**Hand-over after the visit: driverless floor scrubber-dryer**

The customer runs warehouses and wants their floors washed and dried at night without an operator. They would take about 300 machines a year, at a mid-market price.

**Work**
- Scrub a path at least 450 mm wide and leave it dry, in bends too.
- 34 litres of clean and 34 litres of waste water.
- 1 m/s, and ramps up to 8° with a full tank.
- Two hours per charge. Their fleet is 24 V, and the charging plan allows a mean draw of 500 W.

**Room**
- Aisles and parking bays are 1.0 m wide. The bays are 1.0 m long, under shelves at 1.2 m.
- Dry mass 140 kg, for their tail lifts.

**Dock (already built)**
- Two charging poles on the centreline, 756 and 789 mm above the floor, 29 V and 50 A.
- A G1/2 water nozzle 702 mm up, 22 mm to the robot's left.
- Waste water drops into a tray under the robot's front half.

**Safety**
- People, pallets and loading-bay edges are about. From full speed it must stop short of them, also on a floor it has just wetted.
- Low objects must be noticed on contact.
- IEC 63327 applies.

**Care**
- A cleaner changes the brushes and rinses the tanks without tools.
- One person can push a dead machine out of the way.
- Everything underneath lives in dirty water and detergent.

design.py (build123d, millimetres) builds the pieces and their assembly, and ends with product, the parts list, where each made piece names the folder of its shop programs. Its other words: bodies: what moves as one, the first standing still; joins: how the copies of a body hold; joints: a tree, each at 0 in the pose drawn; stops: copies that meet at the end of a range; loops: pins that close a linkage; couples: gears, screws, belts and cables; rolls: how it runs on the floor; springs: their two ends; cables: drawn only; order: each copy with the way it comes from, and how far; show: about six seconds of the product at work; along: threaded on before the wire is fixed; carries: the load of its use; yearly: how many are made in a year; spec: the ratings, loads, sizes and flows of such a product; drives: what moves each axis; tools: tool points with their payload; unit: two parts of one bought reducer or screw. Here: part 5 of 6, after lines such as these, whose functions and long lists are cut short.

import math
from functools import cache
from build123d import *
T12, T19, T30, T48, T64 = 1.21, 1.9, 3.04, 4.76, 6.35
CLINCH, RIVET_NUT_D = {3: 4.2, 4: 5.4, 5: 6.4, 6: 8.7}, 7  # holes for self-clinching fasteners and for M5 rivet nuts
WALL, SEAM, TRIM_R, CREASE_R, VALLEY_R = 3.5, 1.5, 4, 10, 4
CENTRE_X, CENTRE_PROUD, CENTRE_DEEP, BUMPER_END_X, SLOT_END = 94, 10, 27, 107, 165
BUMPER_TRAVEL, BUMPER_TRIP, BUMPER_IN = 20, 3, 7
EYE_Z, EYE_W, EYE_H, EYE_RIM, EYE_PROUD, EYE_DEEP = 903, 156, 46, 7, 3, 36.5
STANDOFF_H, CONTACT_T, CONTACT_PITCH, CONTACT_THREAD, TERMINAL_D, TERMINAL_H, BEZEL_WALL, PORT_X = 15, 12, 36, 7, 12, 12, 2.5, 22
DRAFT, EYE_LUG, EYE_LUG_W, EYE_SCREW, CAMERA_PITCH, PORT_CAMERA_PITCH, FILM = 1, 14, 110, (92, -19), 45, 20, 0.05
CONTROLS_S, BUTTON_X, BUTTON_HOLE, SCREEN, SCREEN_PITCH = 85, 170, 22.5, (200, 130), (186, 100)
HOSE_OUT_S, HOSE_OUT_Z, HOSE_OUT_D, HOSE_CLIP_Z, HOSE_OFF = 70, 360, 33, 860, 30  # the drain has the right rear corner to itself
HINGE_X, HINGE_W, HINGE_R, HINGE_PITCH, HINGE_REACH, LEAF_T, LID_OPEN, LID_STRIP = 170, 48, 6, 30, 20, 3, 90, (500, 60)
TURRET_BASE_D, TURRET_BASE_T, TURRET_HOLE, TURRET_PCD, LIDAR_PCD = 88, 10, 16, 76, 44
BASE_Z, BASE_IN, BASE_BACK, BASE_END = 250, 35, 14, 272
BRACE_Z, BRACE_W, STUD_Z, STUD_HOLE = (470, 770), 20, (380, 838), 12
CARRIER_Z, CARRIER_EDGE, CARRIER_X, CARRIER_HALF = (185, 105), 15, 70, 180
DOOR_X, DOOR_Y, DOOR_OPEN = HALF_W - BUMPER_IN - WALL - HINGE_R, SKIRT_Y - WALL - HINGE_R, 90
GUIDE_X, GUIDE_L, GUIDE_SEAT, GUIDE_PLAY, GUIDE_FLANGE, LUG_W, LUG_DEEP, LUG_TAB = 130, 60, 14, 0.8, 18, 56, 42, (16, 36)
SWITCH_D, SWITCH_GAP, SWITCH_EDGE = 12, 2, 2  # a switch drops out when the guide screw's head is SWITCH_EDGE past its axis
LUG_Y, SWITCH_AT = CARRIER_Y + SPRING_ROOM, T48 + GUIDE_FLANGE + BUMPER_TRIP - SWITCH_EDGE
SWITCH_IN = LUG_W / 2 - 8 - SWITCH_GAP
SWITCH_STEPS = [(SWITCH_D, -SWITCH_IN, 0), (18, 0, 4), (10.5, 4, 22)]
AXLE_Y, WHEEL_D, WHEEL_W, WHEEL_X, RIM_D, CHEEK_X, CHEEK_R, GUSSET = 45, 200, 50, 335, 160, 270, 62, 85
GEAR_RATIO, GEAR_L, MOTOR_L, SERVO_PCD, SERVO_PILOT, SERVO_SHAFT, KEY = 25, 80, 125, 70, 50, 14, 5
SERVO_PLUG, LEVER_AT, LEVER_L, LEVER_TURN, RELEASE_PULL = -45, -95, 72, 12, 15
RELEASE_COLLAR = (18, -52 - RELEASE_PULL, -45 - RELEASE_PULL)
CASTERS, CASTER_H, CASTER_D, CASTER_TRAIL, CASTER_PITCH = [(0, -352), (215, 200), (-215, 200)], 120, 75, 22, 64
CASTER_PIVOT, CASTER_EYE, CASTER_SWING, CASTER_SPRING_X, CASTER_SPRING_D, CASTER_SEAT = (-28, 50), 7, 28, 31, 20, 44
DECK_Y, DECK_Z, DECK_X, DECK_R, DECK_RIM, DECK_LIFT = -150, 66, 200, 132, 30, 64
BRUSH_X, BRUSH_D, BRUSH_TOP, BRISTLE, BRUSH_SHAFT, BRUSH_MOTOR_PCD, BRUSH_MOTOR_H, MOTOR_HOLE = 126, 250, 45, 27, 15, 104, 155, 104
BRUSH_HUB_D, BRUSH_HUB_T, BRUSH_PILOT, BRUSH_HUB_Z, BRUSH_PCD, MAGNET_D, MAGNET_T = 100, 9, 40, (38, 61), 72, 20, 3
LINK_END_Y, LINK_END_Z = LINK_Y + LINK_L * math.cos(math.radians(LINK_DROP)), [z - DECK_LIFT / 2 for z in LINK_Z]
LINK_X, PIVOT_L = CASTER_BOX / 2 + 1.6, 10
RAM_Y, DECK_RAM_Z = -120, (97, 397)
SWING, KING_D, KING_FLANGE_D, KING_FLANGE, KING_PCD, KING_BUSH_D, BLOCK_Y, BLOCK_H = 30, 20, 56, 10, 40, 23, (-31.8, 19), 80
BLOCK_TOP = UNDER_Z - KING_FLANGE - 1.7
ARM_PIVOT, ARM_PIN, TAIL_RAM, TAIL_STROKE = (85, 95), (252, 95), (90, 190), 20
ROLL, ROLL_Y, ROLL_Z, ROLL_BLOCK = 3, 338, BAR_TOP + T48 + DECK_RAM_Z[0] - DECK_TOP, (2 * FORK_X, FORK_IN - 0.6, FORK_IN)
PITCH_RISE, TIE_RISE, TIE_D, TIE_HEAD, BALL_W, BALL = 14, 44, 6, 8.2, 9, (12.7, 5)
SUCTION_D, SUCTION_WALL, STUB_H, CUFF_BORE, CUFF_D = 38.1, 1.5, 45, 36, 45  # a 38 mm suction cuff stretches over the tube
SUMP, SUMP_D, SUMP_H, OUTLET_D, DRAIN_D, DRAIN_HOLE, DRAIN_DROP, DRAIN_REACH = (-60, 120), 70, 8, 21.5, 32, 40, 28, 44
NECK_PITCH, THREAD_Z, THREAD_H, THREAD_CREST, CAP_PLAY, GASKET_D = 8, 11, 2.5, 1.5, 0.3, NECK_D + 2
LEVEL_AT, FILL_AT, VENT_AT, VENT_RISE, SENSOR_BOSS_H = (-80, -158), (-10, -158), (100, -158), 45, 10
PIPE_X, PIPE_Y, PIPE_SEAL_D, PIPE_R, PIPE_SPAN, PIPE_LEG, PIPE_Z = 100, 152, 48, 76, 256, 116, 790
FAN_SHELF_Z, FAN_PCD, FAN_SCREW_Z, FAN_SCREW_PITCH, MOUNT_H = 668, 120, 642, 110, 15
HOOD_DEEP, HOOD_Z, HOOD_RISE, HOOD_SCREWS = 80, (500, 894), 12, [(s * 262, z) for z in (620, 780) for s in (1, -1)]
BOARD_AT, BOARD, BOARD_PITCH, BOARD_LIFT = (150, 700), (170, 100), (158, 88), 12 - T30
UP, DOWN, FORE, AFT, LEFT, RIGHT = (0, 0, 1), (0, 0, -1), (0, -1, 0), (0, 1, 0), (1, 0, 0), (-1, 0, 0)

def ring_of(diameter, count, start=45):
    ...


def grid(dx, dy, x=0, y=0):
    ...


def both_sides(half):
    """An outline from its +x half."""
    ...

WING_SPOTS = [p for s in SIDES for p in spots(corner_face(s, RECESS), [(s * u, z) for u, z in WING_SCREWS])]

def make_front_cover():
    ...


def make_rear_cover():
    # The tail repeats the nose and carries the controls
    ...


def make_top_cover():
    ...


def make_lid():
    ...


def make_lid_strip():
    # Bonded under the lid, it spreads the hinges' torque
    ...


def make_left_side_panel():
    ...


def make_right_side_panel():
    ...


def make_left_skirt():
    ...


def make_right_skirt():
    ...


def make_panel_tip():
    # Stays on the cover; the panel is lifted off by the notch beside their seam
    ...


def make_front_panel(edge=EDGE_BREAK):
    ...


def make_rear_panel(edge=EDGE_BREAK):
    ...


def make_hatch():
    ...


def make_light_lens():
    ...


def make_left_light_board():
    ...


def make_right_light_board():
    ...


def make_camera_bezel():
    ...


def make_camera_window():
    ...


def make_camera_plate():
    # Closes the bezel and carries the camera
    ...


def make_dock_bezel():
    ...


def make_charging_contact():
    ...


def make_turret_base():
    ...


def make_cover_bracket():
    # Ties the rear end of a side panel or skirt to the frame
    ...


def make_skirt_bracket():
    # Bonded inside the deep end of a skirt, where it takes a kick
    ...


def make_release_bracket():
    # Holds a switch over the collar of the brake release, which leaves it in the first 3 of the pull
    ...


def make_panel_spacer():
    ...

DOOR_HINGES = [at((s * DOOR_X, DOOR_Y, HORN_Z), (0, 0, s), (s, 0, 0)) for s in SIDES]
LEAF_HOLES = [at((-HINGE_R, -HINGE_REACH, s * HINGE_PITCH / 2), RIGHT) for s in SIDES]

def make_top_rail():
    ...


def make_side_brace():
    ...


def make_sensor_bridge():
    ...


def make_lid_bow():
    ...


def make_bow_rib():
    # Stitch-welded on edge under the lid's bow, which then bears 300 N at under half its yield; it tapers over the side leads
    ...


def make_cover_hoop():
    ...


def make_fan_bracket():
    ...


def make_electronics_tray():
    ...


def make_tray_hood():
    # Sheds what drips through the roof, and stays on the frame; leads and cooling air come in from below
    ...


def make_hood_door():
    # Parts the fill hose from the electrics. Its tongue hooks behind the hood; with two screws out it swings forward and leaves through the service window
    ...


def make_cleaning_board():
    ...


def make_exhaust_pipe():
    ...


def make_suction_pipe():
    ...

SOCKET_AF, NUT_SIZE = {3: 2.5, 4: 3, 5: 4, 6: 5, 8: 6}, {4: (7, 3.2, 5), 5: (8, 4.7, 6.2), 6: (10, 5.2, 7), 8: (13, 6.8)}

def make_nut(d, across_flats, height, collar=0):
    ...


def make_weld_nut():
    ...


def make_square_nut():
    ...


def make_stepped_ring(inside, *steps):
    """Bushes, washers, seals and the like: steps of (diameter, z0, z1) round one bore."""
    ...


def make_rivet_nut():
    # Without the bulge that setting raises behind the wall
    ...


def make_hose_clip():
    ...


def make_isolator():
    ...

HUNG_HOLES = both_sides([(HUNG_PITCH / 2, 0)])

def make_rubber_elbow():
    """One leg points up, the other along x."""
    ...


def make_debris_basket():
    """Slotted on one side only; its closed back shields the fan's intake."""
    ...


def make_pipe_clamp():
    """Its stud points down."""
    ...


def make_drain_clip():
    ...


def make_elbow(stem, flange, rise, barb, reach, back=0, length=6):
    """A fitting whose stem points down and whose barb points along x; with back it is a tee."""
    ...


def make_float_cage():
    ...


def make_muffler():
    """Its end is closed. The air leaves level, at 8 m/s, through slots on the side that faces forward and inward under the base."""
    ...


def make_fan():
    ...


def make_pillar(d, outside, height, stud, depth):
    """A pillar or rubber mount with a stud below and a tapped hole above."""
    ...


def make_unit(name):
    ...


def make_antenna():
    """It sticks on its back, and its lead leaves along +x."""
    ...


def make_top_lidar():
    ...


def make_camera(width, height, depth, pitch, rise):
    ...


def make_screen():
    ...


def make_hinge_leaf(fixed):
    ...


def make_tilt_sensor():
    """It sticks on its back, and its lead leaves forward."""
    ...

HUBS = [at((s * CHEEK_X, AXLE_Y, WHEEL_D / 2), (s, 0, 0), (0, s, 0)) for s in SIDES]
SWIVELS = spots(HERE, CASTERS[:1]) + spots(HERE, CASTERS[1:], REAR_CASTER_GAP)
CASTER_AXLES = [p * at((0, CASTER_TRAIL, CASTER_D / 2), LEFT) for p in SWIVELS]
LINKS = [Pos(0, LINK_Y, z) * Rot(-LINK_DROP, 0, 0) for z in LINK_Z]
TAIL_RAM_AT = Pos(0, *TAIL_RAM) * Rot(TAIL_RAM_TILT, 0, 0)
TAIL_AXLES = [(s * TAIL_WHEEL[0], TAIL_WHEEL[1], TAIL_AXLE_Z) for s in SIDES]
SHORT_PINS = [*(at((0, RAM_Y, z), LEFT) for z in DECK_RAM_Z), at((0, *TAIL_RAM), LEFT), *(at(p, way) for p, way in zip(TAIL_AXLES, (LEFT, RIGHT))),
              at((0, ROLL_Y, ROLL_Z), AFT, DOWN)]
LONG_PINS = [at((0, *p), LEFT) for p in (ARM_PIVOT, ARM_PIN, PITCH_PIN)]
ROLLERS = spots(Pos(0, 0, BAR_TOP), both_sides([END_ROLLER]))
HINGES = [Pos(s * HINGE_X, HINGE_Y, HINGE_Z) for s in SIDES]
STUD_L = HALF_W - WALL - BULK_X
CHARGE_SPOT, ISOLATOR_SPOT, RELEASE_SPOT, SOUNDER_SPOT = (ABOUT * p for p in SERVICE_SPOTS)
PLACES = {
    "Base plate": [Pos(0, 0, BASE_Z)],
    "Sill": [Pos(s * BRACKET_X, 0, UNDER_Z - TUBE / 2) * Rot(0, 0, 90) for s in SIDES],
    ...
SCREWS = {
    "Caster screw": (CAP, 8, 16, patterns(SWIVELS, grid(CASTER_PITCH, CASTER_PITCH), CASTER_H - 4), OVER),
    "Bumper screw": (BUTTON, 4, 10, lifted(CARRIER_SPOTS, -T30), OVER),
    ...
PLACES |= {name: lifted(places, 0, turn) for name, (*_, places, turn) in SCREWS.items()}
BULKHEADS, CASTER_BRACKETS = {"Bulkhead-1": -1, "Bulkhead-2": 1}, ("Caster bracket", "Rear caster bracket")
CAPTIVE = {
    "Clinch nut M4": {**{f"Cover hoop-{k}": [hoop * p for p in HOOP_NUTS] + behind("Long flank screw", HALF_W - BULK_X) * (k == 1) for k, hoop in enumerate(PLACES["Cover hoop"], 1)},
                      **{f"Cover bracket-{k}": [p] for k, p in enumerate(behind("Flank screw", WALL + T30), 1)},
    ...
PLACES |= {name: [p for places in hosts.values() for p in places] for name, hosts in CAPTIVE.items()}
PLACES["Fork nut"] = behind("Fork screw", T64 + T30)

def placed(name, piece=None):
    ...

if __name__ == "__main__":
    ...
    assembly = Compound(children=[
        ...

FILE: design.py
        *placed("Pipe seal", make_stepped_ring(SUCTION_D - 1.2, (PIPE_SEAL_D + 0.6, -10, 0), (PIPE_SEAL_D + 6, 0, 4))),  # Pipe seal
        *placed("Suction pipe", make_suction_pipe()),  # Suction pipe
        *placed("Pipe clamp", make_pipe_clamp()),  # Pipe clamp
        *placed("Rubber elbow", make_rubber_elbow()),  # Rubber elbow
        *placed("Float cage", make_float_cage()),  # Float cage
        *placed("Debris basket", make_debris_basket()),  # Debris basket
        *placed("Hose cuff", make_stepped_ring(CUFF_BORE, (CUFF_D, -28, 14))),  # Hose cuff
        *placed("Fan bracket", make_fan_bracket()),  # Fan bracket
        *placed("Fan mount", make_pillar(5, 15, MOUNT_H, 8, 6.5)),  # Fan mount
        *placed("Suction fan", make_fan()),  # Suction fan
        *placed("Exhaust pipe", make_exhaust_pipe()),  # Exhaust pipe
        *placed("Muffler", make_muffler()),  # Muffler
        *placed("Fan sleeve", make_stepped_ring(CUFF_BORE, (CUFF_D, -52, 20))),  # Fan sleeve
        *placed("Hose clip", make_hose_clip()),  # Hose clip
        *placed("Side brace", make_side_brace()),  # Side brace
        *placed("Top rail", make_top_rail()),  # Top rail
        *placed("Sensor bridge", make_sensor_bridge()),  # Sensor bridge
        *placed("Lid bow", make_lid_bow()),  # Lid bow
        *placed("Bow rib", make_bow_rib()),  # Bow rib
        *placed("Cover hoop", make_cover_hoop()),  # Cover hoop
        *placed("Electronics tray", make_electronics_tray()),  # Electronics tray
        *placed("Contactor", make_unit("Contactor")),  # Contactor
        *placed("Main fuse", make_unit("Main fuse")),  # Main fuse
        *placed("Bus bar", make_unit("Bus bar")),  # Bus bar
        *placed("Fuse block", make_unit("Fuse block")),  # Fuse block
        *placed("Servo drive", make_unit("Servo drive")),  # Servo drive
        *placed("Converter", make_unit("Converter")),  # Converter
        *placed("Controller", make_unit("Controller")),  # Controller
        *placed("Safety relay", make_unit("Safety relay")),  # Safety relay
        *placed("Router", make_unit("Router")),  # Router
        *placed("Tilt sensor", make_tilt_sensor()),  # Tilt sensor
        *placed("Cleaning board", make_cleaning_board()),  # Cleaning board
        *placed("Hood pillar", make_pillar(4, 8, HOOD_DEEP, 8, 10)),  # Hood pillar
        *placed("Tray hood", make_tray_hood()),  # Tray hood
        *placed("Hood door", make_hood_door()),  # Hood door
        *placed("Left skirt", make_left_skirt()),  # Left skirt
        *placed("Right skirt", make_right_skirt()),  # Right skirt
        *placed("Left side panel", make_left_side_panel()),  # Left side panel
        *placed("Right side panel", make_right_side_panel()),  # Right side panel
        *placed("Top cover", make_top_cover()),  # Top cover
        *placed("Lid", make_lid()),  # Lid
        *placed("Lid strip", make_lid_strip()),  # Lid strip
        *placed("Front cover", make_front_cover()),  # Front cover
        *placed("Front panel", make_front_panel()),  # Front panel
        *placed("Cover bracket", make_cover_bracket()),  # Cover bracket
        *placed("Skirt bracket", make_skirt_bracket()),  # Skirt bracket
        *placed("Stud socket", make_stepped_ring(7, (STUD_HOLE, -T30, 0), (STUD_HOLE + 5, 0, 2), (STUD_HOLE + 2, -T30 - 2, -T30))),  # Stud socket
        *placed("Panel stud", make_stepped_ring(0, (24, 0, 1.5), (11, 0, STUD_L - 2), (7.2, 0, STUD_L + 9), (8.6, STUD_L + T30 + 2, STUD_L + 9))),  # Panel stud
        *placed("Panel spacer", make_panel_spacer()),  # Panel spacer
        *placed("Antenna", make_antenna()),  # Antenna
        *placed("Turret base", make_turret_base()),  # Turret base
        *placed("Top lidar", make_top_lidar()),  # Top lidar
        *placed("Fixed leaf", make_hinge_leaf(True)),  # Fixed leaf
        *placed("Lid leaf", make_hinge_leaf(False)),  # Lid leaf
        *placed("Cover standoff", make_stepped_ring(4, (18, 0, 1.2), (8, 0, STANDOFF_H))),  # Cover standoff
        *placed("Left light board", make_left_light_board()),  # Left light board
        *placed("Right light board", make_right_light_board()),  # Right light board
        *placed("Light lens", make_light_lens()),  # Light lens
        *placed("Camera bezel", make_camera_bezel()),  # Camera bezel
        *placed("Camera window", make_camera_window()),  # Camera window
        *placed("Camera standoff", make_stepped_ring(4, (18, 0, 1.2), (8, 0, EYE_DEEP - EYE_PROUD - WALL))),  # Camera standoff
        *placed("Camera plate", make_camera_plate()),  # Camera plate
        *placed("Depth camera", make_camera(90, 25, 25, CAMERA_PITCH, 0)),  # Depth camera
        *placed("Hatch", make_hatch()),  # Hatch
        *placed("Dock bezel", make_dock_bezel()),  # Dock bezel
        *placed("Charging contact", make_charging_contact()),  # Charging contact
        *placed("Terminal pillar", make_pillar(5, TERMINAL_D, TERMINAL_H, 5.5, 9.5)),  # Terminal pillar
        *placed("Bezel insert", make_stepped_ring(3, (4, -4, 0))),  # Bezel insert
        *placed("Port camera", make_camera(42, 42, 23, PORT_CAMERA_PITCH, 10)),  # Port camera
        *placed("Fill coupler", make_stepped_ring(12, (21, -12, 0), (30, 0, 22))),  # Fill coupler
        *placed("Fill nut", make_nut(21, 27, 6)),  # Fill nut
        *placed("Fill elbow", make_elbow(12, 18, 14, 10, 30)),  # Fill elbow
        *placed("Rear cover", make_rear_cover()),  # Rear cover
        *placed("Rear panel", make_rear_panel()),  # Rear panel
        *placed("Panel tip", make_panel_tip()),  # Panel tip
        *placed("Screen", make_screen()),  # Screen
        *placed("Stop button", make_stepped_ring(0, (21, -45, -14), (22, -14, 0), (30, 0, 12), (40, 12, 26))),  # Stop button
        *placed("Key switch", make_stepped_ring(0, (21, -45, -14), (22, -14, 0), (29, 0, 10), (16, 10, 14))),  # Key switch
        *placed("Charging socket", make_stepped_ring(0, (21, -45, -14), (22, -14, 0), (32, 0, 14))),  # Charging socket
        *placed("Isolator", make_isolator()),  # Isolator
        *placed("Release body", make_stepped_ring(10.1, (21, -45, -14), (22, -14, 0), (30, 0, 6))),  # Release body
        *placed("Release handle", make_stepped_ring(0, RELEASE_COLLAR, (10, RELEASE_COLLAR[2], 6), (16, 6, 24), (38, 24, 34))),  # Release handle
        *placed("Release bracket", make_release_bracket()),  # Release bracket
        *placed("Release switch", make_stepped_ring(0, *SWITCH_STEPS)),  # Release switch
        *placed("Sounder", make_stepped_ring(0, (21, -30, -14), (22, -14, 0), (29, 0, 10))),  # Sounder
        *placed("Button nut", make_nut(22, 27, 5)),  # Button nut
        *placed("Drain outlet", make_elbow(HOSE_OUT_D, 56, HOSE_OFF, DRAIN_D, 55, length=44)),  # Drain outlet
        *placed("Outlet nut", make_nut(HOSE_OUT_D, 46, 8)),  # Outlet nut
        *placed("Drain clip", make_drain_clip()),  # Drain clip
        *placed("Drain plug", make_stepped_ring(0, (DRAIN_D + 10, -50, 0), (DRAIN_D + 16, 0, 18))),  # Drain plug
        *placed("Caster screw"),  # Caster screw
        *placed("Bumper screw"),  # Bumper screw
        *placed("Door screw"),  # Door screw
        *placed("Hub screw"),  # Hub screw
        *placed("Gearbox screw"),  # Gearbox screw
        *placed("Servo screw"),  # Servo screw
        *placed("Wheel screw"),  # Wheel screw
        *placed("Brush motor screw"),  # Brush motor screw
        *placed("Brush hub screw"),  # Brush hub screw
        *placed("Skirt screw"),  # Skirt screw
        *placed("Blade screw"),  # Blade screw
        *placed("King flange screw"),  # King flange screw
        *placed("King screw"),  # King screw
        *placed("Yoke bolt"),  # Yoke bolt
        *placed("Fork screw"),  # Fork screw
        *placed("Tie screw"),  # Tie screw
        *placed("Battery screw"),  # Battery screw
        *placed("Water screw"),  # Water screw
        *placed("Hanger screw"),  # Hanger screw
        *placed("Liner screw"),  # Liner screw
        *placed("Low lidar screw"),  # Low lidar screw
        *placed("Edge screw"),  # Edge screw
        *placed("Bulkhead screw"),  # Bulkhead screw
        *placed("Shelf screw"),  # Shelf screw
        *placed("Strap screw"),  # Strap screw
        *placed("Mount screw"),  # Mount screw
        *placed("Fan screw"),  # Fan screw
        *placed("Rail screw"),  # Rail screw
        *placed("Brace screw"),  # Brace screw
        *placed("Arch screw"),  # Arch screw
        *placed("Hoop screw"),  # Hoop screw
        *placed("Tray screw"),  # Tray screw
        *placed("Unit screw"),  # Unit screw
        *placed("Board screw"),  # Board screw
        *placed("Hood screw"),  # Hood screw
        *placed("Bracket screw"),  # Bracket screw
        *placed("Sill screw"),  # Sill screw
        *placed("Long flank screw"),  # Long flank screw
        *placed("Flank screw"),  # Flank screw
        *placed("Top lidar screw"),  # Top lidar screw
        *placed("Turret screw"),  # Turret screw
        *placed("Hinge screw"),  # Hinge screw
        *placed("Light screw"),  # Light screw
        *placed("Camera screw"),  # Camera screw
        *placed("Camera plate screw"),  # Camera plate screw
        *placed("Contact screw"),  # Contact screw
        *placed("Bezel screw"),  # Bezel screw
        *placed("Screen screw"),  # Screen screw
        *placed("Cover screw"),  # Cover screw
        *placed("Panel screw"),  # Panel screw
        *placed("Clinch nut M4", make_stepped_ring(4, (CLINCH[4], -0.9, 0), (7.9, 0, 2))),  # Clinch nut M4
        *placed("Clinch nut M5", make_stepped_ring(5, (CLINCH[5], -0.9, 0), (8.7, 0, 2))),  # Clinch nut M5
        *placed("Clinch nut M6", make_stepped_ring(6, (CLINCH[6], -0.9, 0), (11, 0, 4))),  # Clinch nut M6
        *placed("Board pillar", make_stepped_ring(3, (CLINCH[3], 0, BOARD_LIFT + T30))),  # Board pillar
        *placed("Rivet nut", make_rivet_nut()),  # Rivet nut
        *placed("Weld nut", make_weld_nut()),  # Weld nut
        *placed("Knob nut", make_weld_nut()),  # Knob nut
        *placed("Guide nut", make_square_nut()),  # Guide nut
        *placed("Fork nut", make_nut(6, *NUT_SIZE[6])),  # Fork nut
    ])

# ================================================================ Pieces

def copies(name, *numbers):
    return [f"{name}-{k}" for k in numbers or range(1, len(PLACES[name]) + 1)]


def every(*names):
    return [copy for name in names for copy in copies(name)]


def share(k, *names):
    """The first (0) or second (1) half of the copies of each piece: left before right, front before rear."""
    return [copy for name in names for n, copy in enumerate(copies(name)) if 2 * n // len(PLACES[name]) == k]


HOSTS = {name: dict(zip(copies(name), (host for host, places in hosts.items() for _ in places))) for name, hosts in CAPTIVE.items()}


def nuts_on(host):
    return [nut for nuts in HOSTS.values() for nut, carrier in nuts.items() if carrier == host]


def made(material, finish, *names, **more):
    return {name: {"folder": name.lower().replace(" ", "_"), "material": material, "finish": finish, **more} for name in names}


def bought(what, material, finish, grams, *threads, **more):
    return {"bought": what, "material": material, "finish": finish, "grams": grams, **({"threads": [t for group in threads for t in group]} if threads else {}), **more}


PITCH = {3: 0.5, 4: 0.7, 5: 0.8, 6: 1, 8: 1.25, 21: 1.814, 22: 1, HOSE_OUT_D: 2.309}


def tapped(d, z0, z1, points=((0, 0),), male=False, pitch=None):
    return [{"male": male, "d": d, "pitch": pitch or PITCH[d], "from": [x, y, z0], "to": [x, y, z1]} for x, y in points]


def stud(d, z0, z1, pitch=None):
    return tapped(d, z0, z1, male=True, pitch=pitch)


GREY, DARK, BLACK, PLASTIC, STEEL, SOFT = "#8f8c88 paint", "#3b3d40 paint", "#1e1f21 paint", "black plastic", "stainless steel", "black rubber"
BLACKENED = "blackened stainless steel"
S235, SS304, AL5052, AL6061, POM, EPDM = "mild steel S235", "stainless steel 304", "aluminium 5052-H32", "aluminium 6061-T6", "acetal (POM)", "rubber EPDM"
BASE_WELDMENT = ("Base plate", "Sill", "Cross beam", "Wheel cheek", "Gusset", "Cheek rib", *CASTER_BRACKETS, "Ram tower", "Bumper lug", "Stop post")
CASTER = "swivel castor 75 mm, 150 kg, sealed double ball race, polyurethane tread"
REAR_CASTER = "sprung swivel castor 75 mm, 100 kg, 25 mm travel, 200 N preload, 4 N/mm, polyurethane tread"
GEARBOX = "planetary gearbox PLF60 25:1, 40 N m"
SERVO = "brushless servo motor 24 V 250 W 3000 rpm, 2500-line encoder, spring-applied brake 1.3 N m with hand release lever"
BRUSH_MOTOR = "sealed brushless gear motor 24 V 150 W 15:1, 200 rpm, with driver"
BRUSH = "disc brush 250, nylon bristles, with steel ring for a magnetic hub"
DECK_RAM = "self-locking linear actuator 24 V 30 W 500 N 15 mm/s, stroke 85, with end switches"
SQUEEGEE_RAM = "self-locking linear actuator 24 V 20 W 750 N 5 mm/s, stroke 35, with end switches"
HINGE = "torque hinge 48 mm, 2.5 N m, with 90 degree stop, leaves tapped M4"
DOOR_HINGE = "butt hinge 48 x 80, one leaf tapped M4 and one for bonding"
RELEASE = "twist-lock pull control 22 mm with twin Bowden cable"
TIE_ROD = "adjustable tie rod M6, 245 to 260 between centres, with right- and left-hand rod ends and lock nuts"
PROXIMITY = bought("inductive proximity switch M12 x 1 with lock nut, 4 mm range on all metals, 24 V 0.2 W, normally open", SS304, STEEL, 28, stud(SWITCH_D, 0, -SWITCH_IN, 1))
BACK_NUT = bought("back nut G1/2", POM, PLASTIC, 3, tapped(21, 0, 6))

PIECES = {
    **made("ABS", GREY, "Front cover", "Rear cover", "Top cover", "Lid", "Left side panel", "Right side panel", "Left skirt", "Right skirt",
           "Left bumper corner", "Right bumper corner", "Bumper centre", "Corner ledge", "Hatch"),
    **made(AL5052, DARK, "Front panel", "Rear panel", "Panel tip"),
    **made(AL5052, "aluminium", "Tank shelf", "Electronics tray", "Tray hood", "Hood door", "Lid strip"),
    **made(AL5052, GREY, "Slot liner"),
    **made("acrylic", "#3df57e plastic", "Light lens"),
    **made("acrylic", "#1c222c plastic", "Camera window"),
    **made("ABS", GREY, "Camera bezel", "Sonar bezel"),
    **made("PC-ABS V0", DARK, "Dock bezel"),
    **made("copper", "nickel", "Charging contact"),
    **made("FR4", "#1d6b3a plastic", "Cleaning board", "Left light board", "Right light board"),
    **made(S235, BLACK, *BASE_WELDMENT, "Bumper carrier", "Bumper bow", "Bulkhead", "Top rail", "Sensor bridge", "Lid bow", "Cover hoop", "Battery tray", "Battery strap",
           "Tank strap", "Fan bracket", "Side brace", "Bow rib"),
    **made(S235, "zinc steel", "Cover bracket", "Skirt bracket", "Release bracket"),
    **made(SS304, STEEL, "Deck plate", "Deck rim", "Skirt band", "Deck tower", "Ram clevis", "Deck link", "Link stay", "Yoke plate", "Trailing arm", "Arm foot", "Squeegee top",
           "Front wall", "Rear wall", "Front band", "Rear band", "Suction stub", "Wheel post", "Wheel fork", "Roll block", "Suction pipe", "Exhaust pipe",
           "Pitch horn", "Bumper spring", "Centring spring"),
    **made("stainless steel 303", STEEL, "Axle", "King pin"),
    **made("phosphor bronze", "bronze", "Short pin", "Long pin"),
    **made(AL6061, "aluminium", "Hub housing", "Bearing spacer", "Inner spacer", "Wheel rim", "Brush hub", "Swing block", "Turret base"),
    **made(POM, PLASTIC, "Guide bush", "Stop sleeve", "Eye spacer", "Arm spacer", "Tail wheel", "End roller"),
    **made("ABS", PLASTIC, "Panel spacer", "Camera plate"),
    **made("rubber NR", "#2f5a45 rubber", "Front blade", "Rear blade"),
    **made(EPDM, SOFT, "Splash skirt"),
    **made("foam", SOFT, "Cap gasket"),
    **made("HDPE", "#dfe6ea plastic", "Clean tank"),
    **made("HDPE", "#5d6670 plastic", "Waste tank"),
    **made(S235, BLACK, "Nose rib"),
    **{name: {"bought": f"{standard} M{d}x{length}", "finish": BLACKENED if name in ("Panel screw", "Low lidar screw") else STEEL} for name, (standard, d, length, *_) in SCREWS.items()},
    "Pivot nut": {"bought": "ISO4032 M8"},
    "Weld nut": bought("hexagon weld nut DIN 929 M8", S235, BLACK, 5, tapped(8, -0.9, 6.5)),
    "Guide nut": bought("square weld nut DIN 928 M8", S235, BLACK, 7, tapped(8, 0, 6.4)),
    "Knob nut": bought("hexagon weld nut DIN 929 M8 A2", SS304, STEEL, 5, tapped(8, -0.9, 6.5)),
    "Nozzle nut": bought("self-locking nylon nut M8", "PA6", PLASTIC, 1, tapped(8, 0, 6.5)),
    "Fork nut": {"bought": "ISO7040 M6"},
    "Anchor nut": {"bought": "ISO7040 M5"},
    "Yoke nut": {"bought": "ISO7040 M6"},
    "Tie nut": {"bought": "ISO7040 M6"},
    "Tie stud": bought("hardened flush-head press-in stud M6 x 20 with knurled neck, for stainless sheet", "stainless steel 420", STEEL, 5, stud(TIE_D, T30, 20)),
    "Tie rod": bought(TIE_ROD, SS304, STEEL, 150),
    "Tie rod ball": bought(TIE_ROD, SS304, STEEL, 5),
    **{f"Clinch nut M{d}": {"bought": f"CLINCH M{d}"} for d in (4, 5, 6)},
    "Rivet nut": bought("closed-end knurled rivet nut M5, flush head, grip 0.5 to 3", SS304, STEEL, 3, tapped(5, -6, -15)),
    "Bezel insert": {"bought": "INSERT M3x4"},
    "E-clip": {"bought": "DIN6799 8"},
    "Drive pin": bought("half-length grooved pin ISO 8745 8 x 14", "stainless steel 303", STEEL, 5),
    "Magnet": {"bought": "MAGNET 20x3"},
    "Bearing outer ring": {"bought": "BEARING 6005"},
    "Bearing inner ring": {"bought": "BEARING 6005"},
    "Circlip": bought("circlip DIN 471 25 x 1.2", "spring steel", "blackened steel", 2, flexible=True),
    "Wave washer": bought("gap-type wave washer for a 47 mm bearing, 130 N at 2 mm", "spring steel", "blackened steel", 2, flexible=True),
    "Key": bought("parallel key DIN 6885 5 x 5 x 25", "steel C45", "steel", 5),
    "Brush key": bought("parallel key DIN 6885 5 x 5 x 20 A4", "stainless steel 316", STEEL, 4),
    "Shaft seal": bought("lip seal 30 x 40 x 7 NBR", "rubber NBR", SOFT, 8),
    "Axle plug": bought("sealing plug 20", "rubber NBR", SOFT, 4),
    "Hub washer": bought("large washer ISO 7094 6.6 x 22 x 2", SS304, STEEL, 5),
    "King washer": bought("large washer ISO 7094 9 x 28 x 3", SS304, STEEL, 13),
    "Guide screw": bought("shoulder screw ISO 7379 10 x 60 M8", SS304, STEEL, 51, stud(8, -GUIDE_L, -GUIDE_L - 13)),
    "Pivot screw": bought("shoulder screw ISO 7379 10 x 10 M8", SS304, STEEL, 20, stud(8, -PIVOT_L, -PIVOT_L - 13)),
    "Link bush": bought("flanged polymer bush 10 x 12 x 7", POM, "#d9c76a plastic", 0.5),
    "King bush": bought("flanged polymer bush 20 x 23 x 16.5", POM, "#d9c76a plastic", 3),
    "Eye bolt": bought("spring anchor M5", SS304, STEEL, 6, stud(5, 0, -10)),
    "Swing buffer": bought("rubber sleeve 15 x 20 x 20", "rubber NR", SOFT, 3),
    "Hand knob": bought("star knob 40 with M8 x 16 stud", "PA6", PLASTIC, 28, stud(8, 0, -16)),
    "Tank cap": bought("screw cap 200 x 8 with grip ribs", "PP", PLASTIC, 290),
    "Grommet": bought("rubber grommet 25 x 18", EPDM, SOFT, 3),
    "Liner grommet": bought("rubber grommet 20 x 15", EPDM, SOFT, 1),
    "Stud socket": bought("rubber socket 12 x 7 for a push-in stud", EPDM, SOFT, 1),
    "Panel stud": bought("push-in panel stud with bonding base 24", "ABS", PLASTIC, 4),
    "Cable clip": bought("self-adhesive mount 20 x 20 with cable tie", "ABS", PLASTIC, 2),
    "Hose clip": bought("worm-drive hose clip DIN 3017 32-50 x 9", SS304, STEEL, 20),
    "Battery pad": bought("self-adhesive foam tape 50 x 6", "foam", SOFT, 12),
    "Tank pad": bought("self-adhesive foam tape 25 x 6", "foam", SOFT, 11),
    "Sensor washer": bought("sealing washer G1/2, 30 x 21 x 2 EPDM", EPDM, SOFT, 1),
    "Tank vent": bought("spin-weld elbow, 19 mm barb", "HDPE", "#dfe6ea plastic", 22),
    "Overflow spout": bought("bulkhead hose tail G1/2, 19 mm barb", POM, PLASTIC, 12, stud(21, 0, -22)),
    "Spout nut": BACK_NUT,
    "Pipe clamp": bought("rubber-lined pipe clamp 38 on an M6 stand-off", SS304, STEEL, 95, stud(6, 0, -9)),
    "Hood pillar": bought("pillar M4 x 80, male and female", SS304, STEEL, 30, stud(4, 0, -8), tapped(4, HOOD_DEEP, HOOD_DEEP - 10)),
    "Cable adjuster": bought("Bowden cable adjuster M8 with lock nut", SS304, STEEL, 14, stud(8, 0, -16)),
    "Terminal pillar": bought("brass pillar M5 x 12, male and female", "brass C360", "brass", 11, stud(5, 0, -5.5), tapped(5, TERMINAL_H, 2.5)),
    "Camera standoff": bought("bonding standoff M4 x 30, perforated base 18", SS304, STEEL, 10, tapped(4, 0, EYE_DEEP - EYE_PROUD - WALL)),
    "Cover standoff": bought("bonding standoff M4 x 15, perforated base 18", SS304, STEEL, 6, tapped(4, 0, STANDOFF_H)),
    "Long standoff": bought("bonding standoff M4 x 25, perforated base 18", SS304, STEEL, 9, tapped(4, 0, STANDOFF_H + CENTRE_PROUD)),
    "Board pillar": {"bought": "STANDOFF M3x12"},
    "Fan mount": bought("rubber mount 15 x 15 M5, male and female", "rubber NR", SOFT, 8, stud(5, 0, -8), tapped(5, MOUNT_H, MOUNT_H - 6.5)),
    "Caster plate": bought(CASTER, "steel", "zinc steel", 300),
    "Caster fork": bought(CASTER, "steel", "zinc steel", 330),
    "Caster wheel": bought(CASTER, "TPU", "#2e2d2b plastic", 190),
    "Rear caster plate": bought(REAR_CASTER, "steel", "zinc steel", 300),
    "Rear caster fork": bought(REAR_CASTER, "steel", "zinc steel", 380),
    "Rear caster arm": bought(REAR_CASTER, "steel", "zinc steel", 150),
    "Rear caster spring": bought(REAR_CASTER, "spring steel", "zinc steel", 16),
    "Rear caster wheel": bought(REAR_CASTER, "TPU", "#2e2d2b plastic", 190),
    "Tyre": bought("bond-on polyurethane tyre 200 x 50, bore 160", "TPU", "#55524e plastic", 680),
    "Gearbox case": bought(GEARBOX, "steel", "blackened steel", 750, tapped(5, 0, -12, ring_of(SERVO_PCD, 4)), tapped(4, -GEAR_L, 10 - GEAR_L, ring_of(SERVO_PCD, 4))),
    "Gearbox output": bought(GEARBOX, "steel", "steel", 340),
    "Gearbox input": bought(GEARBOX, "steel", "steel", 110),
    "Servo case": bought(SERVO, "aluminium", BLACK, 1350),
    "Servo rotor": bought(SERVO, "steel", "steel", 350),
    "Brake lever": bought(SERVO, "steel", "zinc steel", 80),
    "Brush motor case": bought(BRUSH_MOTOR, "aluminium", BLACK, 3100, tapped(6, 0, 14, ring_of(BRUSH_MOTOR_PCD, 4))),
    "Brush motor shaft": bought(BRUSH_MOTOR, SS304, STEEL, 300, tapped(6, BRUSH_HUB_Z[0] + 0.5, BRUSH_HUB_Z[0] + 17)),
    "Brush": bought(BRUSH, "PP", "#4a4a48 plastic", 780),
    "Brush ring": bought(BRUSH, "steel", "zinc steel", 70),
    "Deck ram case": bought(DECK_RAM, "aluminium", "aluminium", 800),
    "Deck ram rod": bought(DECK_RAM, SS304, STEEL, 170),
    "Tail ram case": bought(SQUEEGEE_RAM, "aluminium", "aluminium", 720),
    "Tail ram rod": bought(SQUEEGEE_RAM, SS304, STEEL, 120),
    "Battery": bought("LiFePO4 battery 24 V 50 Ah with BMS protection, thermistor and keyed plug-in poles, for any position", "ABS", "#24507a plastic", 13000),
    "Strainer": bought("mesh strainer with stop cock and screw bowl, 8 mm barbs", "PP", "#d8dde0 plastic", 130, tapped(5, 0, -10, HUNG_HOLES)),
    "Pump": bought("metering diaphragm pump 24 V 15 W", "PP", PLASTIC, 600),
    "Water valve": bought("solenoid valve 24 V 5 W, normally closed", "PA6", "#d8dde0 plastic", 130),
    "Drain valve": bought("motorised ball valve DN25 24 V 5 W, spring return, hand override, 32 mm barb", "PVC", "#24507a plastic", 450, tapped(5, 0, -10, HUNG_HOLES)),
    "Nozzle tee": bought("nozzle tee M8 with 1 mm jet, 8 mm barbs", POM, PLASTIC, 5, stud(8, 0, -11)),
    "Nozzle elbow": bought("nozzle elbow M8 with 1 mm jet, 8 mm barb", POM, PLASTIC, 4, stud(8, 0, -11)),
    "Tank elbow": bought("spin-weld elbow, 8 mm barb", "HDPE", "#dfe6ea plastic", 14),
    "Drain elbow": bought("spin-weld tee, two 32 mm barbs", "HDPE", "#dfe6ea plastic", 70),
    "Drain outlet": bought("swivelling bulkhead elbow G1, two 32 mm barbs", "PP", PLASTIC, 70, stud(HOSE_OUT_D, 0, -18)),
    "Outlet nut": bought("back nut G1", "PP", PLASTIC, 8, tapped(HOSE_OUT_D, 0, 8)),
    "Drain clip": bought("pipe clip 42 with bonding base", "ABS", PLASTIC, 14),
    "Drain plug": bought("drain hose cuff 32 with screw cap", "TPE", PLASTIC, 50),
    "Fill coupler": bought("self-sealing bulkhead coupler G1/2", POM, PLASTIC, 22, stud(21, 0, -12)),
    "Fill nut": BACK_NUT,
    "Fill elbow": bought("push-in stem elbow 12, 8 mm barb", POM, PLASTIC, 6),
    "Pipe seal": bought("pipe-to-tank seal 38 x 48 EPDM", EPDM, SOFT, 13),
    "Float cage": bought("float shut-off cage with ball and foam air filter, 38 mm cuff", "TPE", PLASTIC, 60),
    "Debris basket": bought("debris basket with splash shield, 38 mm spigot", "PP", "#d9b92a plastic", 60),
    "Rubber elbow": bought("hose elbow 38, 90 degrees, EPDM", EPDM, SOFT, 60),
    "Hose cuff": bought("suction hose cuff 38", "TPE", "#8b9094 rubber", 25),
    "Fan sleeve": bought("hose sleeve 38 x 72 EPDM", EPDM, SOFT, 45),
    "Muffler": bought("foam-lined exhaust muffler with side outlet, 38 mm cuff", "TPE", PLASTIC, 90),
    "Suction fan": bought("brushless bypass suction fan 24 V 300 W 12 kPa, with driver", "aluminium", "zinc steel", 1900, tapped(5, 0, 10, ring_of(FAN_PCD, 3, 90))),
    "Level sensor": bought("ultrasonic level sensor 5 V 0.1 W, G1/2", "PP", PLASTIC, 25, stud(21, 0, -16)),
    "Sensor boss": bought("spin-weld boss G1/2", "HDPE", "#dfe6ea plastic", 6, tapped(21, 0, SENSOR_BOSS_H)),
    "Contactor": bought("contactor 100 A with precharge, coil 24 V 2 W", "PBT-GF30", PLASTIC, 350),
    "Main fuse": bought("fuse 80 A in a holder", "PBT-GF30", "#a3281e plastic", 90),
    "Isolator": bought("battery isolator switch 100 A, panel mounting 22 mm", "PBT-GF30", "#a3281e plastic", 170, stud(22, -WALL, 10)),
    "Bus bar": bought("bus bar 100 A with fused taps of 15 A and 30 A", "PBT-GF30", "#a3281e plastic", 130),
    "Charging socket": bought("three-pole charging socket 24 V 25 A with drive inhibit contact, 22 mm, with cap", "PA6", PLASTIC, 35, stud(22, 0, -14)),
    "Sounder": bought("sounder 22 mm 24 V 0.5 W", "PA6", PLASTIC, 20, stud(22, 0, -14)),
    "Release body": bought(RELEASE, SS304, STEEL, 90, stud(22, 0, -14)),
    "Release handle": bought(RELEASE, SS304, "#e2c21c plastic", 70),
    "Fuse block": bought("fuse block 8 way 100 A with negative bus", "PBT-GF30", PLASTIC, 300),
    "Servo drive": bought("servo drive 24 V 15 A, 40 A peak, CAN, STO, brake output", "FR4", "#1d6b3a plastic", 60),
    "Converter": bought("DC-DC converter, 24 V out, 8 A, with remote on and off", "aluminium", "aluminium", 360),
    "Controller": bought("navigation controller 24 V 25 W with IMU, CAN, RS-485, USB and Ethernet", "aluminium", "#30353b paint", 850),
    "Safety relay": bought("configurable two-channel safety relay 24 V 3 W, 20 inputs, with muting and speed monitor", "PA6", "#e2c21c plastic", 380),
    "Router": bought("Wi-Fi router and Ethernet switch 24 V 5 W", "aluminium", "#24507a paint", 280),
    "Antenna": bought("self-adhesive Wi-Fi dipole antenna 2.4 and 5 GHz, with 1.5 m coaxial lead and RP-SMA plug", "ABS", PLASTIC, 35),
    "Top lidar": bought("mapping lidar 24 V 6 W", "PC", "#23252e plastic", 260, tapped(4, 0, 8, ring_of(LIDAR_PCD, 3, 30))),
    "Low lidar": bought("obstacle lidar 24 V 3 W with three field outputs", "PC", PLASTIC, 150),
    "Depth camera": bought("depth camera 90 x 25 x 25, USB 5 V 2 W", "aluminium", BLACK, 75, tapped(3, 0, 7, both_sides([(CAMERA_PITCH / 2, 0)]))),
    "Port camera": bought("short-range depth camera 42 x 42 x 23, USB 5 V 2 W", "aluminium", BLACK, 60, tapped(3, 0, 7, both_sides([(PORT_CAMERA_PITCH / 2, 10)]))),
    "Sonar": bought("twin ultrasonic sensor 24 V 0.3 W, RS-485, self-adhesive", "ABS", "#2b2c30 plastic", 16),
    "Drop sensor": bought("time-of-flight floor sensor 24 V 0.3 W, output on while it sees floor, self-adhesive", "ABS", PLASTIC, 12),
    "Edge sensor": bought("laser distance sensor 24 V 1 W, 2 m, 10 ms, output on while it sees floor", "ABS", PLASTIC, 25),
    "Tilt sensor": bought("gyro-steadied tilt sensor 24 V 0.5 W, two outputs on while the nose is less than 4 degrees down, self-adhesive", "PA6", PLASTIC, 35),
    "Bumper switch": PROXIMITY,
    "Release switch": PROXIMITY,
    "Screen": bought("touch screen 7 inch 24 V 6 W", "ABS", PLASTIC, 560, tapped(4, 0, 7.5, grid(*SCREEN_PITCH))),
    "Stop button": bought("emergency stop button 22 mm, two break contacts", "PA6", "#c0281e plastic", 55, stud(22, 0, -14)),
    "Key switch": bought("key switch 22 mm with reset position", "zinc", "chrome", 60, stud(22, 0, -14)),
    "Button nut": bought("ring nut M22 x 1", "PA6", PLASTIC, 2, tapped(22, 0, 5)),
    "Fixed leaf": bought(HINGE, SS304, STEEL, 45, tapped(4, 0, -LEAF_T, both_sides([(HINGE_PITCH / 2, -HINGE_REACH)]))),
    "Lid leaf": bought(HINGE, SS304, STEEL, 35, tapped(4, 0, -LEAF_T, both_sides([(HINGE_PITCH / 2, HINGE_REACH)]))),
    "Horn leaf": bought(DOOR_HINGE, SS304, STEEL, 65,
                        [{"male": False, "d": 4, "pitch": PITCH[4], "from": list(p.position), "to": list(p.position + Vector(LEAF_T, 0))} for p in LEAF_HOLES]),
    "Door leaf": bought(DOOR_HINGE, SS304, STEEL, 55),
    "Door pad": bought("self-adhesive rubber buffer 20 x 15", "rubber NBR", SOFT, 6),
    "Door magnet": bought("pot magnet 25 x 15, 40 N", "steel", "zinc steel", 45),
}

# ================================================================ Bodies and joints

HANDS, CASTER_NAMES, CAP_NAMES, TURN = ("left", "right"), ("front", "left", "right"), ("clean cap", "waste cap"), 360
CASTER_WHEELS, BOTH_TANKS = every("Caster wheel", "Rear caster wheel"), every("Clean tank", "Waste tank")
BUMPER_CORNERS, SKIRTS, FLANKS = (every(f"Left {name}", f"Right {name}") for name in ("bumper corner", "skirt", "side panel"))


def sonar_set(first, count):
    return [copy for name in ("Sonar", "Sonar bezel") for copy in copies(name)[first:first + count]]


BODIES = {
    "frame": ["Base plate-1"],
    **{f"{hand} wheel": share(k, "Axle", "Bearing inner ring", "Inner spacer", "Circlip", "Gearbox output", "Wheel rim", "Tyre", "Axle plug", "Wheel screw") + copies("Key", k + 1)
       for k, hand in enumerate(HANDS)},
    **{f"{hand} rotor": share(k, "Servo rotor", "Gearbox input") + copies("Key", k + 3) for k, hand in enumerate(HANDS)},
    **{f"{hand} brake lever": share(k, "Brake lever") for k, hand in enumerate(HANDS)},
    "release handle": ["Release handle-1"],
    **{f"{name} caster fork": [fork] for name, fork in zip(CASTER_NAMES, every("Caster fork", "Rear caster fork"))},
    **{f"{hand} caster arm": share(k, "Rear caster arm") for k, hand in enumerate(HANDS)},
    **{f"{name} caster wheel": [wheel] for name, wheel in zip(CASTER_NAMES, CASTER_WHEELS)},
    "bumper": every("Bumper carrier", "Bumper bow", "Bumper centre", "Long standoff", "Bumper screw", "Guide nut", "Guide screw", "Stop sleeve", "Horn leaf", "Door screw")
              + copies("Drop sensor", 1, 2),
    **{f"{hand} door": [BUMPER_CORNERS[k], *share(k, "Corner ledge", "Door leaf", "Door pad", "Door magnet"), *sonar_set(3 * k, 3)] for k, hand in enumerate(HANDS)},
    "lower links": share(0, "Deck link", "Link stay") + copies("Link bush", 1, 2, 5, 6),
    "upper links": share(1, "Deck link", "Link stay") + copies("Link bush", 3, 4, 7, 8),
    "deck": every("Deck plate", "Deck rim", "Splash skirt", "Skirt band", "Skirt screw", "Deck tower", "Nozzle tee", "Nozzle elbow", "Nozzle nut",
                  "Brush motor case", "Brush motor screw") + copies("Pivot screw")[4:8] + copies("Pivot nut")[4:8] + ["Ram clevis-1", "Short pin-1", "E-clip-1"] + copies("Eye spacer", 1, 2),
    **{f"{hand} brush": share(k, "Brush motor shaft", "Brush hub", "Drive pin", "Magnet", "Hub washer", "Brush hub screw", "Brush key", "Brush", "Brush ring")
       for k, hand in enumerate(HANDS)},
    "deck ram": ["Deck ram case-1"],
    "deck rod": ["Deck ram rod-1"],
    "yoke": every("Swing block", "King bush", "Yoke plate", "Yoke bolt", "Yoke nut", "Anchor nut", "Tie stud", "Tie nut") + copies("Eye bolt", 1, 2)
            + ["Short pin-3", "E-clip-3", "Tie rod ball-1"] + copies("Eye spacer", 5, 6),
    "trailing arm": every("Trailing arm", "Long pin", "Arm spacer") + copies("E-clip", 7, 8, 9),
    "tie rod": ["Tie rod-1"],
    "knuckle": every("Roll block", "Pitch horn", "Tie screw") + ["Tie rod ball-2"],
    "squeegee": every("Arm foot", "Squeegee top", "Front wall", "Rear wall", "Front blade", "Rear blade", "Front band", "Rear band", "Blade screw", "Suction stub",
                      "Wheel post", "Wheel fork", "Fork screw", "Fork nut", "Hand knob", "Knob nut") + copies("Short pin", 4, 5, 6) + copies("E-clip", 4, 5, 6)
                + copies("Pivot screw", 9, 10) + copies("Pivot nut", 9, 10) + ["Ram clevis-2", "Hose cuff-1"],
    "tail ram": ["Tail ram case-1"],
    "tail rod": ["Tail ram rod-1"],
    **{f"{hand} tail wheel": copies("Tail wheel", k + 1) for k, hand in enumerate(HANDS)},
    **{f"{hand} end roller": copies("End roller", k + 1) for k, hand in enumerate(HANDS)},
    "lid": every("Lid", "Lid strip", "Lid leaf") + share(1, "Hinge screw"),
    **{cap: share(k, "Tank cap", "Cap gasket") for k, cap in enumerate(CAP_NAMES)},
}


def joint(name, on, moves, place, axis, kind="hinge", **more):
    return {"name": name, "type": kind, "on": on, "moves": moves, "at": list(place.position if isinstance(place, Location) else place), "axis": list(axis), **more}


JOINTS = [
    *(joint(f"{hand} {part}", "frame", f"{hand} {part}", hub, LEFT) for hand, hub in zip(HANDS, HUBS) for part in ("wheel", "rotor")),
    *(joint(f"{hand} brake lever", "frame", f"{hand} brake lever", p, LEFT, range=[0, LEVER_TURN]) for hand, p in zip(HANDS, PLACES["Brake lever"])),
    joint("brake release", "frame", "release handle", RELEASE_SPOT, Plane(RELEASE_SPOT).z_dir, "slide", range=[0, RELEASE_PULL], holds_by=every("Release body", "Release handle")),
    *(joint(f"{name} caster swivel", "frame", f"{name} caster fork", (*p, CASTER_H - 8), UP) for name, p in zip(CASTER_NAMES, CASTERS)),
    *(joint(f"{hand} caster arm", f"{hand} caster fork", f"{hand} caster arm", p * Pos(0, *CASTER_PIVOT), LEFT, range=[0, CASTER_SWING]) for hand, p in zip(HANDS, SWIVELS[1:])),
    *(joint(f"{name} caster wheel", f"{name} caster {part}", f"{name} caster wheel", p, LEFT) for name, part, p in zip(CASTER_NAMES, ("fork", "arm", "arm"), CASTER_AXLES)),
    # The bumper also rocks within this travel
    joint("bumper", "frame", "bumper", (0, LUG_Y, sum(CARRIER_Z) / 2), AFT, "slide", range=[0, BUMPER_TRAVEL]),
    *(joint(f"{hand} door", "bumper", f"{hand} door", DOOR_HINGES[k], (UP, DOWN)[k], range=[0, DOOR_OPEN], holds_by=[f"Door magnet-{k + 1}", "Bumper carrier-1"])
      for k, hand in enumerate(HANDS)),
    # The hinges of both lifts have no range of their own: they turn as far as their ram takes them
    joint("lower links", "frame", "lower links", LINKS[0], LEFT),
    joint("upper links", "frame", "upper links", LINKS[1], LEFT),
    joint("deck level", "lower links", "deck", (0, LINK_END_Y, LINK_END_Z[0]), LEFT),
    joint("deck ram swivel", "frame", "deck ram", SHORT_PINS[1], LEFT),
    joint("deck lift", "deck ram", "deck rod", (0, RAM_Y, BASE_Z), UP, "slide", range=[0, DECK_LIFT]),
    *(joint(f"{hand} brush", "deck", f"{hand} brush", p, UP) for hand, p in zip(HANDS, PLACES["Brush motor case"])),
    joint("squeegee swing", "frame", "yoke", (0, AXLE_Y, BLOCK_TOP - BLOCK_H / 2), UP, range=[-SWING, SWING]),
    joint("squeegee arm", "yoke", "trailing arm", LONG_PINS[0], LEFT),
    joint("tie rod", "yoke", "tie rod", PLACES["Tie rod ball"][0], LEFT),
    joint("squeegee level", "trailing arm", "knuckle", LONG_PINS[2], LEFT),
    joint("squeegee roll", "knuckle", "squeegee", SHORT_PINS[5], AFT, range=[-ROLL, ROLL], after={"squeegee lift": TAIL_STROKE}),
    joint("tail ram swivel", "yoke", "tail ram", SHORT_PINS[2], LEFT),
    joint("squeegee lift", "tail ram", "tail rod", TAIL_RAM_AT * Pos(0, 0, -120), Plane(TAIL_RAM_AT).z_dir, "slide", range=[0, TAIL_STROKE]),
    *(joint(f"{hand} tail wheel", "squeegee", f"{hand} tail wheel", p, LEFT) for hand, p in zip(HANDS, TAIL_AXLES)),
    *(joint(f"{hand} end roller", "squeegee", f"{hand} end roller", p, UP) for hand, p in zip(HANDS, ROLLERS)),
    joint("lid", "frame", "lid", HINGES[0], LEFT, range=[0, LID_OPEN], holds_by=["Fixed leaf-1", "Lid leaf-1"]),
    *(joint(cap, "frame", cap, PLACES["Tank cap"][k], UP, "screw", pitch=NECK_PITCH, range=[0, 3 * TURN], comes_out=True, after={"lid": LID_OPEN},
            holds_by=[f"Cap gasket-{k + 1}", BOTH_TANKS[k]]) for k, cap in enumerate(CAP_NAMES)),
]


def joined(kind, ones, others):
    """Joins each of ones to its share of others, in order."""
    return [[one, others[k * len(others) // len(ones)], kind] for k, one in enumerate(ones)]


FRONT_STANDOFFS, REAR_STANDOFFS = copies("Cover standoff")[:-len(WING_SPOTS)], copies("Cover standoff")[-len(WING_SPOTS):]
JOINS = [
    # MIG fillets on the base, TIG on the stainless deck and squeegee, spin welds on the tanks
    *joined("weld", every(*BASE_WELDMENT[1:]), ["Base plate-1"]),
    *(join for rib, other in (("Gusset", "Wheel cheek"), ("Cheek rib", "Wheel cheek"), ("Cheek rib", "Sill")) for join in joined("weld", copies(rib), copies(other))),
    *([beam, sill, "weld"] for beam in copies("Cross beam") for sill in copies("Sill")),
    *([rib, other, "weld"] for rib in copies("Nose rib") for other in ("Base plate-1", "Caster bracket-1", "Cross beam-1")),
    *joined("weld", every("Deck rim", "Deck tower"), ["Deck plate-1"]),
    *joined("weld", copies("Ram clevis"), every("Deck plate", "Arm foot")),
    *([nut, host, "weld"] for name in ("Weld nut", "Guide nut", "Knob nut") for nut, host in HOSTS[name].items()),
    *joined("weld", every("Pitch horn", "Bumper bow", "Bow rib"), every("Roll block", "Bumper carrier", "Lid bow")),
    *joined("weld", copies("Deck link"), copies("Link stay")),
    *joined("weld", every("Front wall", "Rear wall", "Suction stub", "Wheel post"), ["Squeegee top-1"]),
    *joined("weld", every("Tank elbow", "Tank vent"), ["Clean tank-1"]),
    *joined("weld", copies("Sensor boss"), BOTH_TANKS),
    ["Drain elbow-1", "Waste tank-1", "weld"],
    # Bought bearings, seals, bushes and grooved pins bring their own interference and are drawn at nominal size
    # The outer rings are a push fit, held against their shoulder by the wave washer
    *joined("press", copies("Bearing outer ring"), copies("Hub housing")),
    *joined("press", copies("Shaft seal"), copies("Hub housing")),
    *joined("press", copies("Bearing inner ring"), copies("Axle")),
    *joined("press", copies("Axle plug"), copies("Axle")),
    *joined("press", copies("Guide bush"), copies("Bumper lug") * 2),
    *joined("press", copies("Link bush"), copies("Deck link") * 2),
    *joined("press", copies("King bush"), ["Swing block-1"]),
    *joined("press", copies("Drive pin"), copies("Brush hub")),
    *joined("press", copies("Swing buffer"), copies("Stop post")),
    # Rivet nuts are upset behind the wall, and the bezel's knurled inserts are melted in
    *([nut, host, "press"] for name in ("Clinch nut M4", "Clinch nut M5", "Clinch nut M6", "Board pillar", "Rivet nut") for nut, host in HOSTS[name].items()),
    ["Tie stud-1", "Yoke plate-1", "press"],
    *joined("press", copies("Bezel insert"), ["Dock bezel-1"]),
    *joined("press", copies("Pipe seal"), ["Waste tank-1"]),
    *joined("press", copies("Cap gasket"), copies("Tank cap")),
    *joined("press", copies("Suction pipe"), copies("Pipe seal")),
    *joined("press", ["Float cage-1", "Rubber elbow-1"], copies("Suction pipe")),
    *joined("press", copies("Rubber elbow"), every("Debris basket", "Exhaust pipe")),
    *joined("press", copies("Hose cuff"), ["Suction stub-1", "Suction pipe-2"]),
    *joined("press", ["Fan sleeve-1", "Rubber elbow-2"], ["Suction fan-1"]),
    ["Muffler-1", "Exhaust pipe-1", "press"],
    ["Fan sleeve-1", "Suction pipe-1", "press"],
    ["Fill elbow-1", "Fill coupler-1", "press"],  # gripped by the coupler's collet
    *joined("clamp", copies("Hose clip"), ["Muffler-1", "Fan sleeve-1", "Fan sleeve-1", "Hose cuff-2", "Rubber elbow-2", "Rubber elbow-2"]),
    *joined("clamp", every("Pipe clamp", "Drain clip"), ["Suction pipe-2", "Exhaust pipe-1", "Drain plug-1"]),
    *joined("snap", copies("Grommet"), ["Base plate-1"]),
    ["Liner grommet-1", "Slot liner-1", "snap"],
    *joined("snap", copies("Stud socket"), ["Bulkhead-2", "Bulkhead-1"] * 2),
    *joined("snap", copies("Panel stud"), copies("Stud socket")),
    ["Short pin-2", "Ram tower-1", "rests"],  # the deck's ram hangs by this pin in the lower end of its slot
    *joined("magnet", copies("Magnet"), copies("Brush ring")),
    # Methacrylate adhesive on the covers, epoxy on the magnets and tyres; sonars, tilt sensor, antenna, pads and cable clips are self-adhesive
    *joined("glue", copies("Tyre"), copies("Wheel rim")),
    *joined("glue", copies("Magnet"), copies("Brush hub")),
    *joined("glue", copies("Long standoff"), ["Bumper centre-1"]),
    *(join for name in ("Corner ledge", "Door leaf", "Door pad", "Door magnet") for join in joined("glue", copies(name), BUMPER_CORNERS)),
    *joined("glue", copies("Drop sensor"), every("Bumper carrier", "Rear cover")),
    *(join for k in (0, 1) for join in joined("glue", sonar_set(3 * k, 3), [BUMPER_CORNERS[k]]) + joined("glue", sonar_set(6 + k, 1), [SKIRTS[k]])),
    *joined("glue", copies("Panel stud"), FLANKS),
    *joined("glue", copies("Skirt bracket") + copies("Cover bracket", 3, 4), SKIRTS * 2),
    *joined("glue", every("Lid strip", "Battery pad", "Tank pad"), every("Lid", "Battery strap", "Tank strap")),
    *joined("glue", copies("Cable clip"), ["Tank shelf-1", "Bulkhead-1", "Bulkhead-1", "Bulkhead-2", "Tray hood-1", "Tray hood-1"]),
    *joined("glue", copies("Panel spacer"), FLANKS),
    *joined("glue", FRONT_STANDOFFS + share(0, "Panel tip") + every("Camera standoff", "Light lens", "Camera bezel"), ["Front cover-1"]),
    *joined("glue", REAR_STANDOFFS + share(1, "Panel tip") + sonar_set(8, 4) + ["Drain clip-1"], ["Rear cover-1"]),
    ["Camera window-1", "Camera bezel-1", "glue"],
    ["Antenna-1", "Top cover-1", "glue"],
    ["Tilt sensor-1", "Electronics tray-1", "glue"],
]


# ================================================================ Order of assembly

def put(names, way=None, travel=60):
    """way is the direction that they come from, or a list of moves from their place outward."""
    step = {"put": [names] if isinstance(names, str) else names}
    return step | ({"path": way} if isinstance(way, list) else {"from": list(way), "travel": travel} if way else {})


def fit(names, sense=1, travel=30, axis="z_dir"):
    """Steps that bring copies in along their own axis."""
    ways = {}
    for copy in names:
        name, _, number = copy.rpartition("-")
        way = getattr(Plane(PLACES[name][int(number) - 1]), axis) * sense
        ways.setdefault((name, *(round(v, 5) + 0 for v in way)), []).append(copy)
    return [put(group, way[1:], travel) for way, group in ways.items()]


def aside(name, steps, way, travel=150):
    """Builds a group on the bench and brings it in."""
    return [{"group": name, "steps": steps}, put("@" + name, way, travel)]


def nutted(host):
    """Steps that fix a piece's captive nuts to it."""
    return [put(host), *fit(nuts_on(host))]


def with_nuts(host, way):
    return aside(f"{host} with its nuts", nutted(host), way, 60)


def wheel_drive_steps(k):
    hand, out, inward, n = HANDS[k], (LEFT, RIGHT)[k], (RIGHT, LEFT)[k], k + 1
    bearings = [[f"Bearing outer ring-{2 * k + j}", f"Bearing inner ring-{2 * k + j}"] for j in (1, 2)]
    hub = [put(f"Hub housing-{n}"), put(bearings[1], inward), put(share(k, "Bearing spacer", "Inner spacer"), inward), put(bearings[0], inward),
           put(f"Shaft seal-{n}", out), put(f"Axle-{n}", out, 80), put(share(k, "Circlip", "Wave washer"), inward), put(f"Axle plug-{n}", out)]
    servo = [put(share(k, "Servo case", "Servo rotor", "Brake lever")), *fit(copies("Key", n + 2), axis="x_dir")]
    motor = [put(share(k, "Gearbox case", "Gearbox output", "Gearbox input")), *fit(copies("Key", n), axis="x_dir"),
             *aside(f"{hand} servo", servo, inward), *fit(share(k, "Servo screw"), travel=MOTOR_L + 10)]
    return [*aside(f"{hand} hub", hub, out), *fit(share(k, "Hub screw")), *aside(f"{hand} gear motor", motor, inward, 40), *fit(share(k, "Gearbox screw")),
            *aside(f"{hand} wheel", [put(f"Wheel rim-{n}"), put(f"Tyre-{n}", out)], out), *fit(share(k, "Wheel screw"))]


def pin_steps(pin, clip, *spacers, way=FORE):
    return [*([put(copies("Eye spacer", *spacers), way)] if spacers else []), *fit([pin], travel=56), *fit([f"E-clip-{clip}"], -1, 14, "x_dir")]


def link_steps(k):
    links = share(k, "Deck link")
    return [put(f"Link stay-{k + 1}"), put(links[0], LEFT), put(links[1], RIGHT), *fit(copies("Link bush", *(2 * k + j for j in (1, 2, 5, 6))), -1)]


def shell_steps(shell, standoffs, sonars=()):
    return [put(shell), *fit(standoffs), *fit(sonars)]


def flank_steps(k):
    out, inward = (LEFT, RIGHT)[k], (RIGHT, LEFT)[k]
    return [*aside(f"{HANDS[k]} skirt", [put(SKIRTS[k]), put([f"Skirt bracket-{k + 1}", f"Cover bracket-{k + 3}"], inward), *fit(sonar_set(6 + k, 1))], out),
            put(share(k, "Panel stud"), out), *aside(f"{HANDS[k]} flank", [put(FLANKS[k]), put(share(k, "Panel spacer"), inward)], out)]


def cap_steps(k):
    group, screw_on = aside(CAP_NAMES[k], [put(share(k, "Tank cap")), put(share(k, "Cap gasket"), DOWN)], UP, 40)
    return [group, screw_on | {"lead": NECK_PITCH, "at": list(PLACES["Tank cap"][k].position)}]


def door_steps(k):
    out = (LEFT, RIGHT)[k]
    door = [*shell_steps(BUMPER_CORNERS[k], share(k, "Door pad", "Door magnet"), sonar_set(3 * k, 3)), put(share(k, "Corner ledge"), UP)]
    return [put(share(k, "Horn leaf", "Door leaf"), out), *fit(share(k, "Door screw")), *aside(f"{HANDS[k]} door", door, (out[0], -1, 0))]


# Standoffs, hinge leaves and panel studs go onto the metal first, which then is the jig in which their covers are bonded
BUMPER_STEPS = [*nutted("Bumper carrier-1"), put("Bumper bow-1", UP), put(copies("Long standoff"), FORE), *fit(copies("Bumper screw") + copies("Drop sensor", 1, 2)),
                put("Bumper centre-1", FORE), *door_steps(0), *door_steps(1)]
DECK_STEPS = [
    put("Deck plate-1"), put(copies("Deck rim"), DOWN), put("Deck tower-1", UP), put("Ram clevis-1", UP, 120),
    *(put(f"{name}-{k + 1}", way) for name in ("Splash skirt", "Skirt band") for k, way in enumerate((FORE, AFT))), *fit(every("Skirt screw", "Nozzle tee", "Nozzle elbow", "Nozzle nut")),
    *aside("lower links", link_steps(0), FORE), *aside("upper links", link_steps(1), FORE), *fit(copies("Pivot screw")[4:8]), *fit(copies("Pivot nut")[4:8], travel=10),
    put(every("Deck ram case", "Deck ram rod"), UP), *pin_steps("Short pin-1", 1, 1, 2, way=AFT),
    *(put(share(k, "Brush motor case", "Brush motor shaft"), UP) for k in (0, 1)), *fit(copies("Brush motor screw")), put(copies("Brush key"), LEFT, 10),
    *(step for k in (0, 1) for step in aside(f"{HANDS[k]} brush hub", [put(f"Brush hub-{k + 1}"), *fit(share(k, "Drive pin", "Magnet"), -1)], DOWN)),
    *fit(every("Hub washer", "Brush hub screw")), *(put(share(k, "Brush", "Brush ring"), DOWN) for k in (0, 1))]
FOOT_STEPS = [put("Arm foot-1"), put("Ram clevis-2", UP), *aside("knuckle", [put("Roll block-1"), put("Pitch horn-1", UP)], UP), *pin_steps("Short pin-6", 6)]
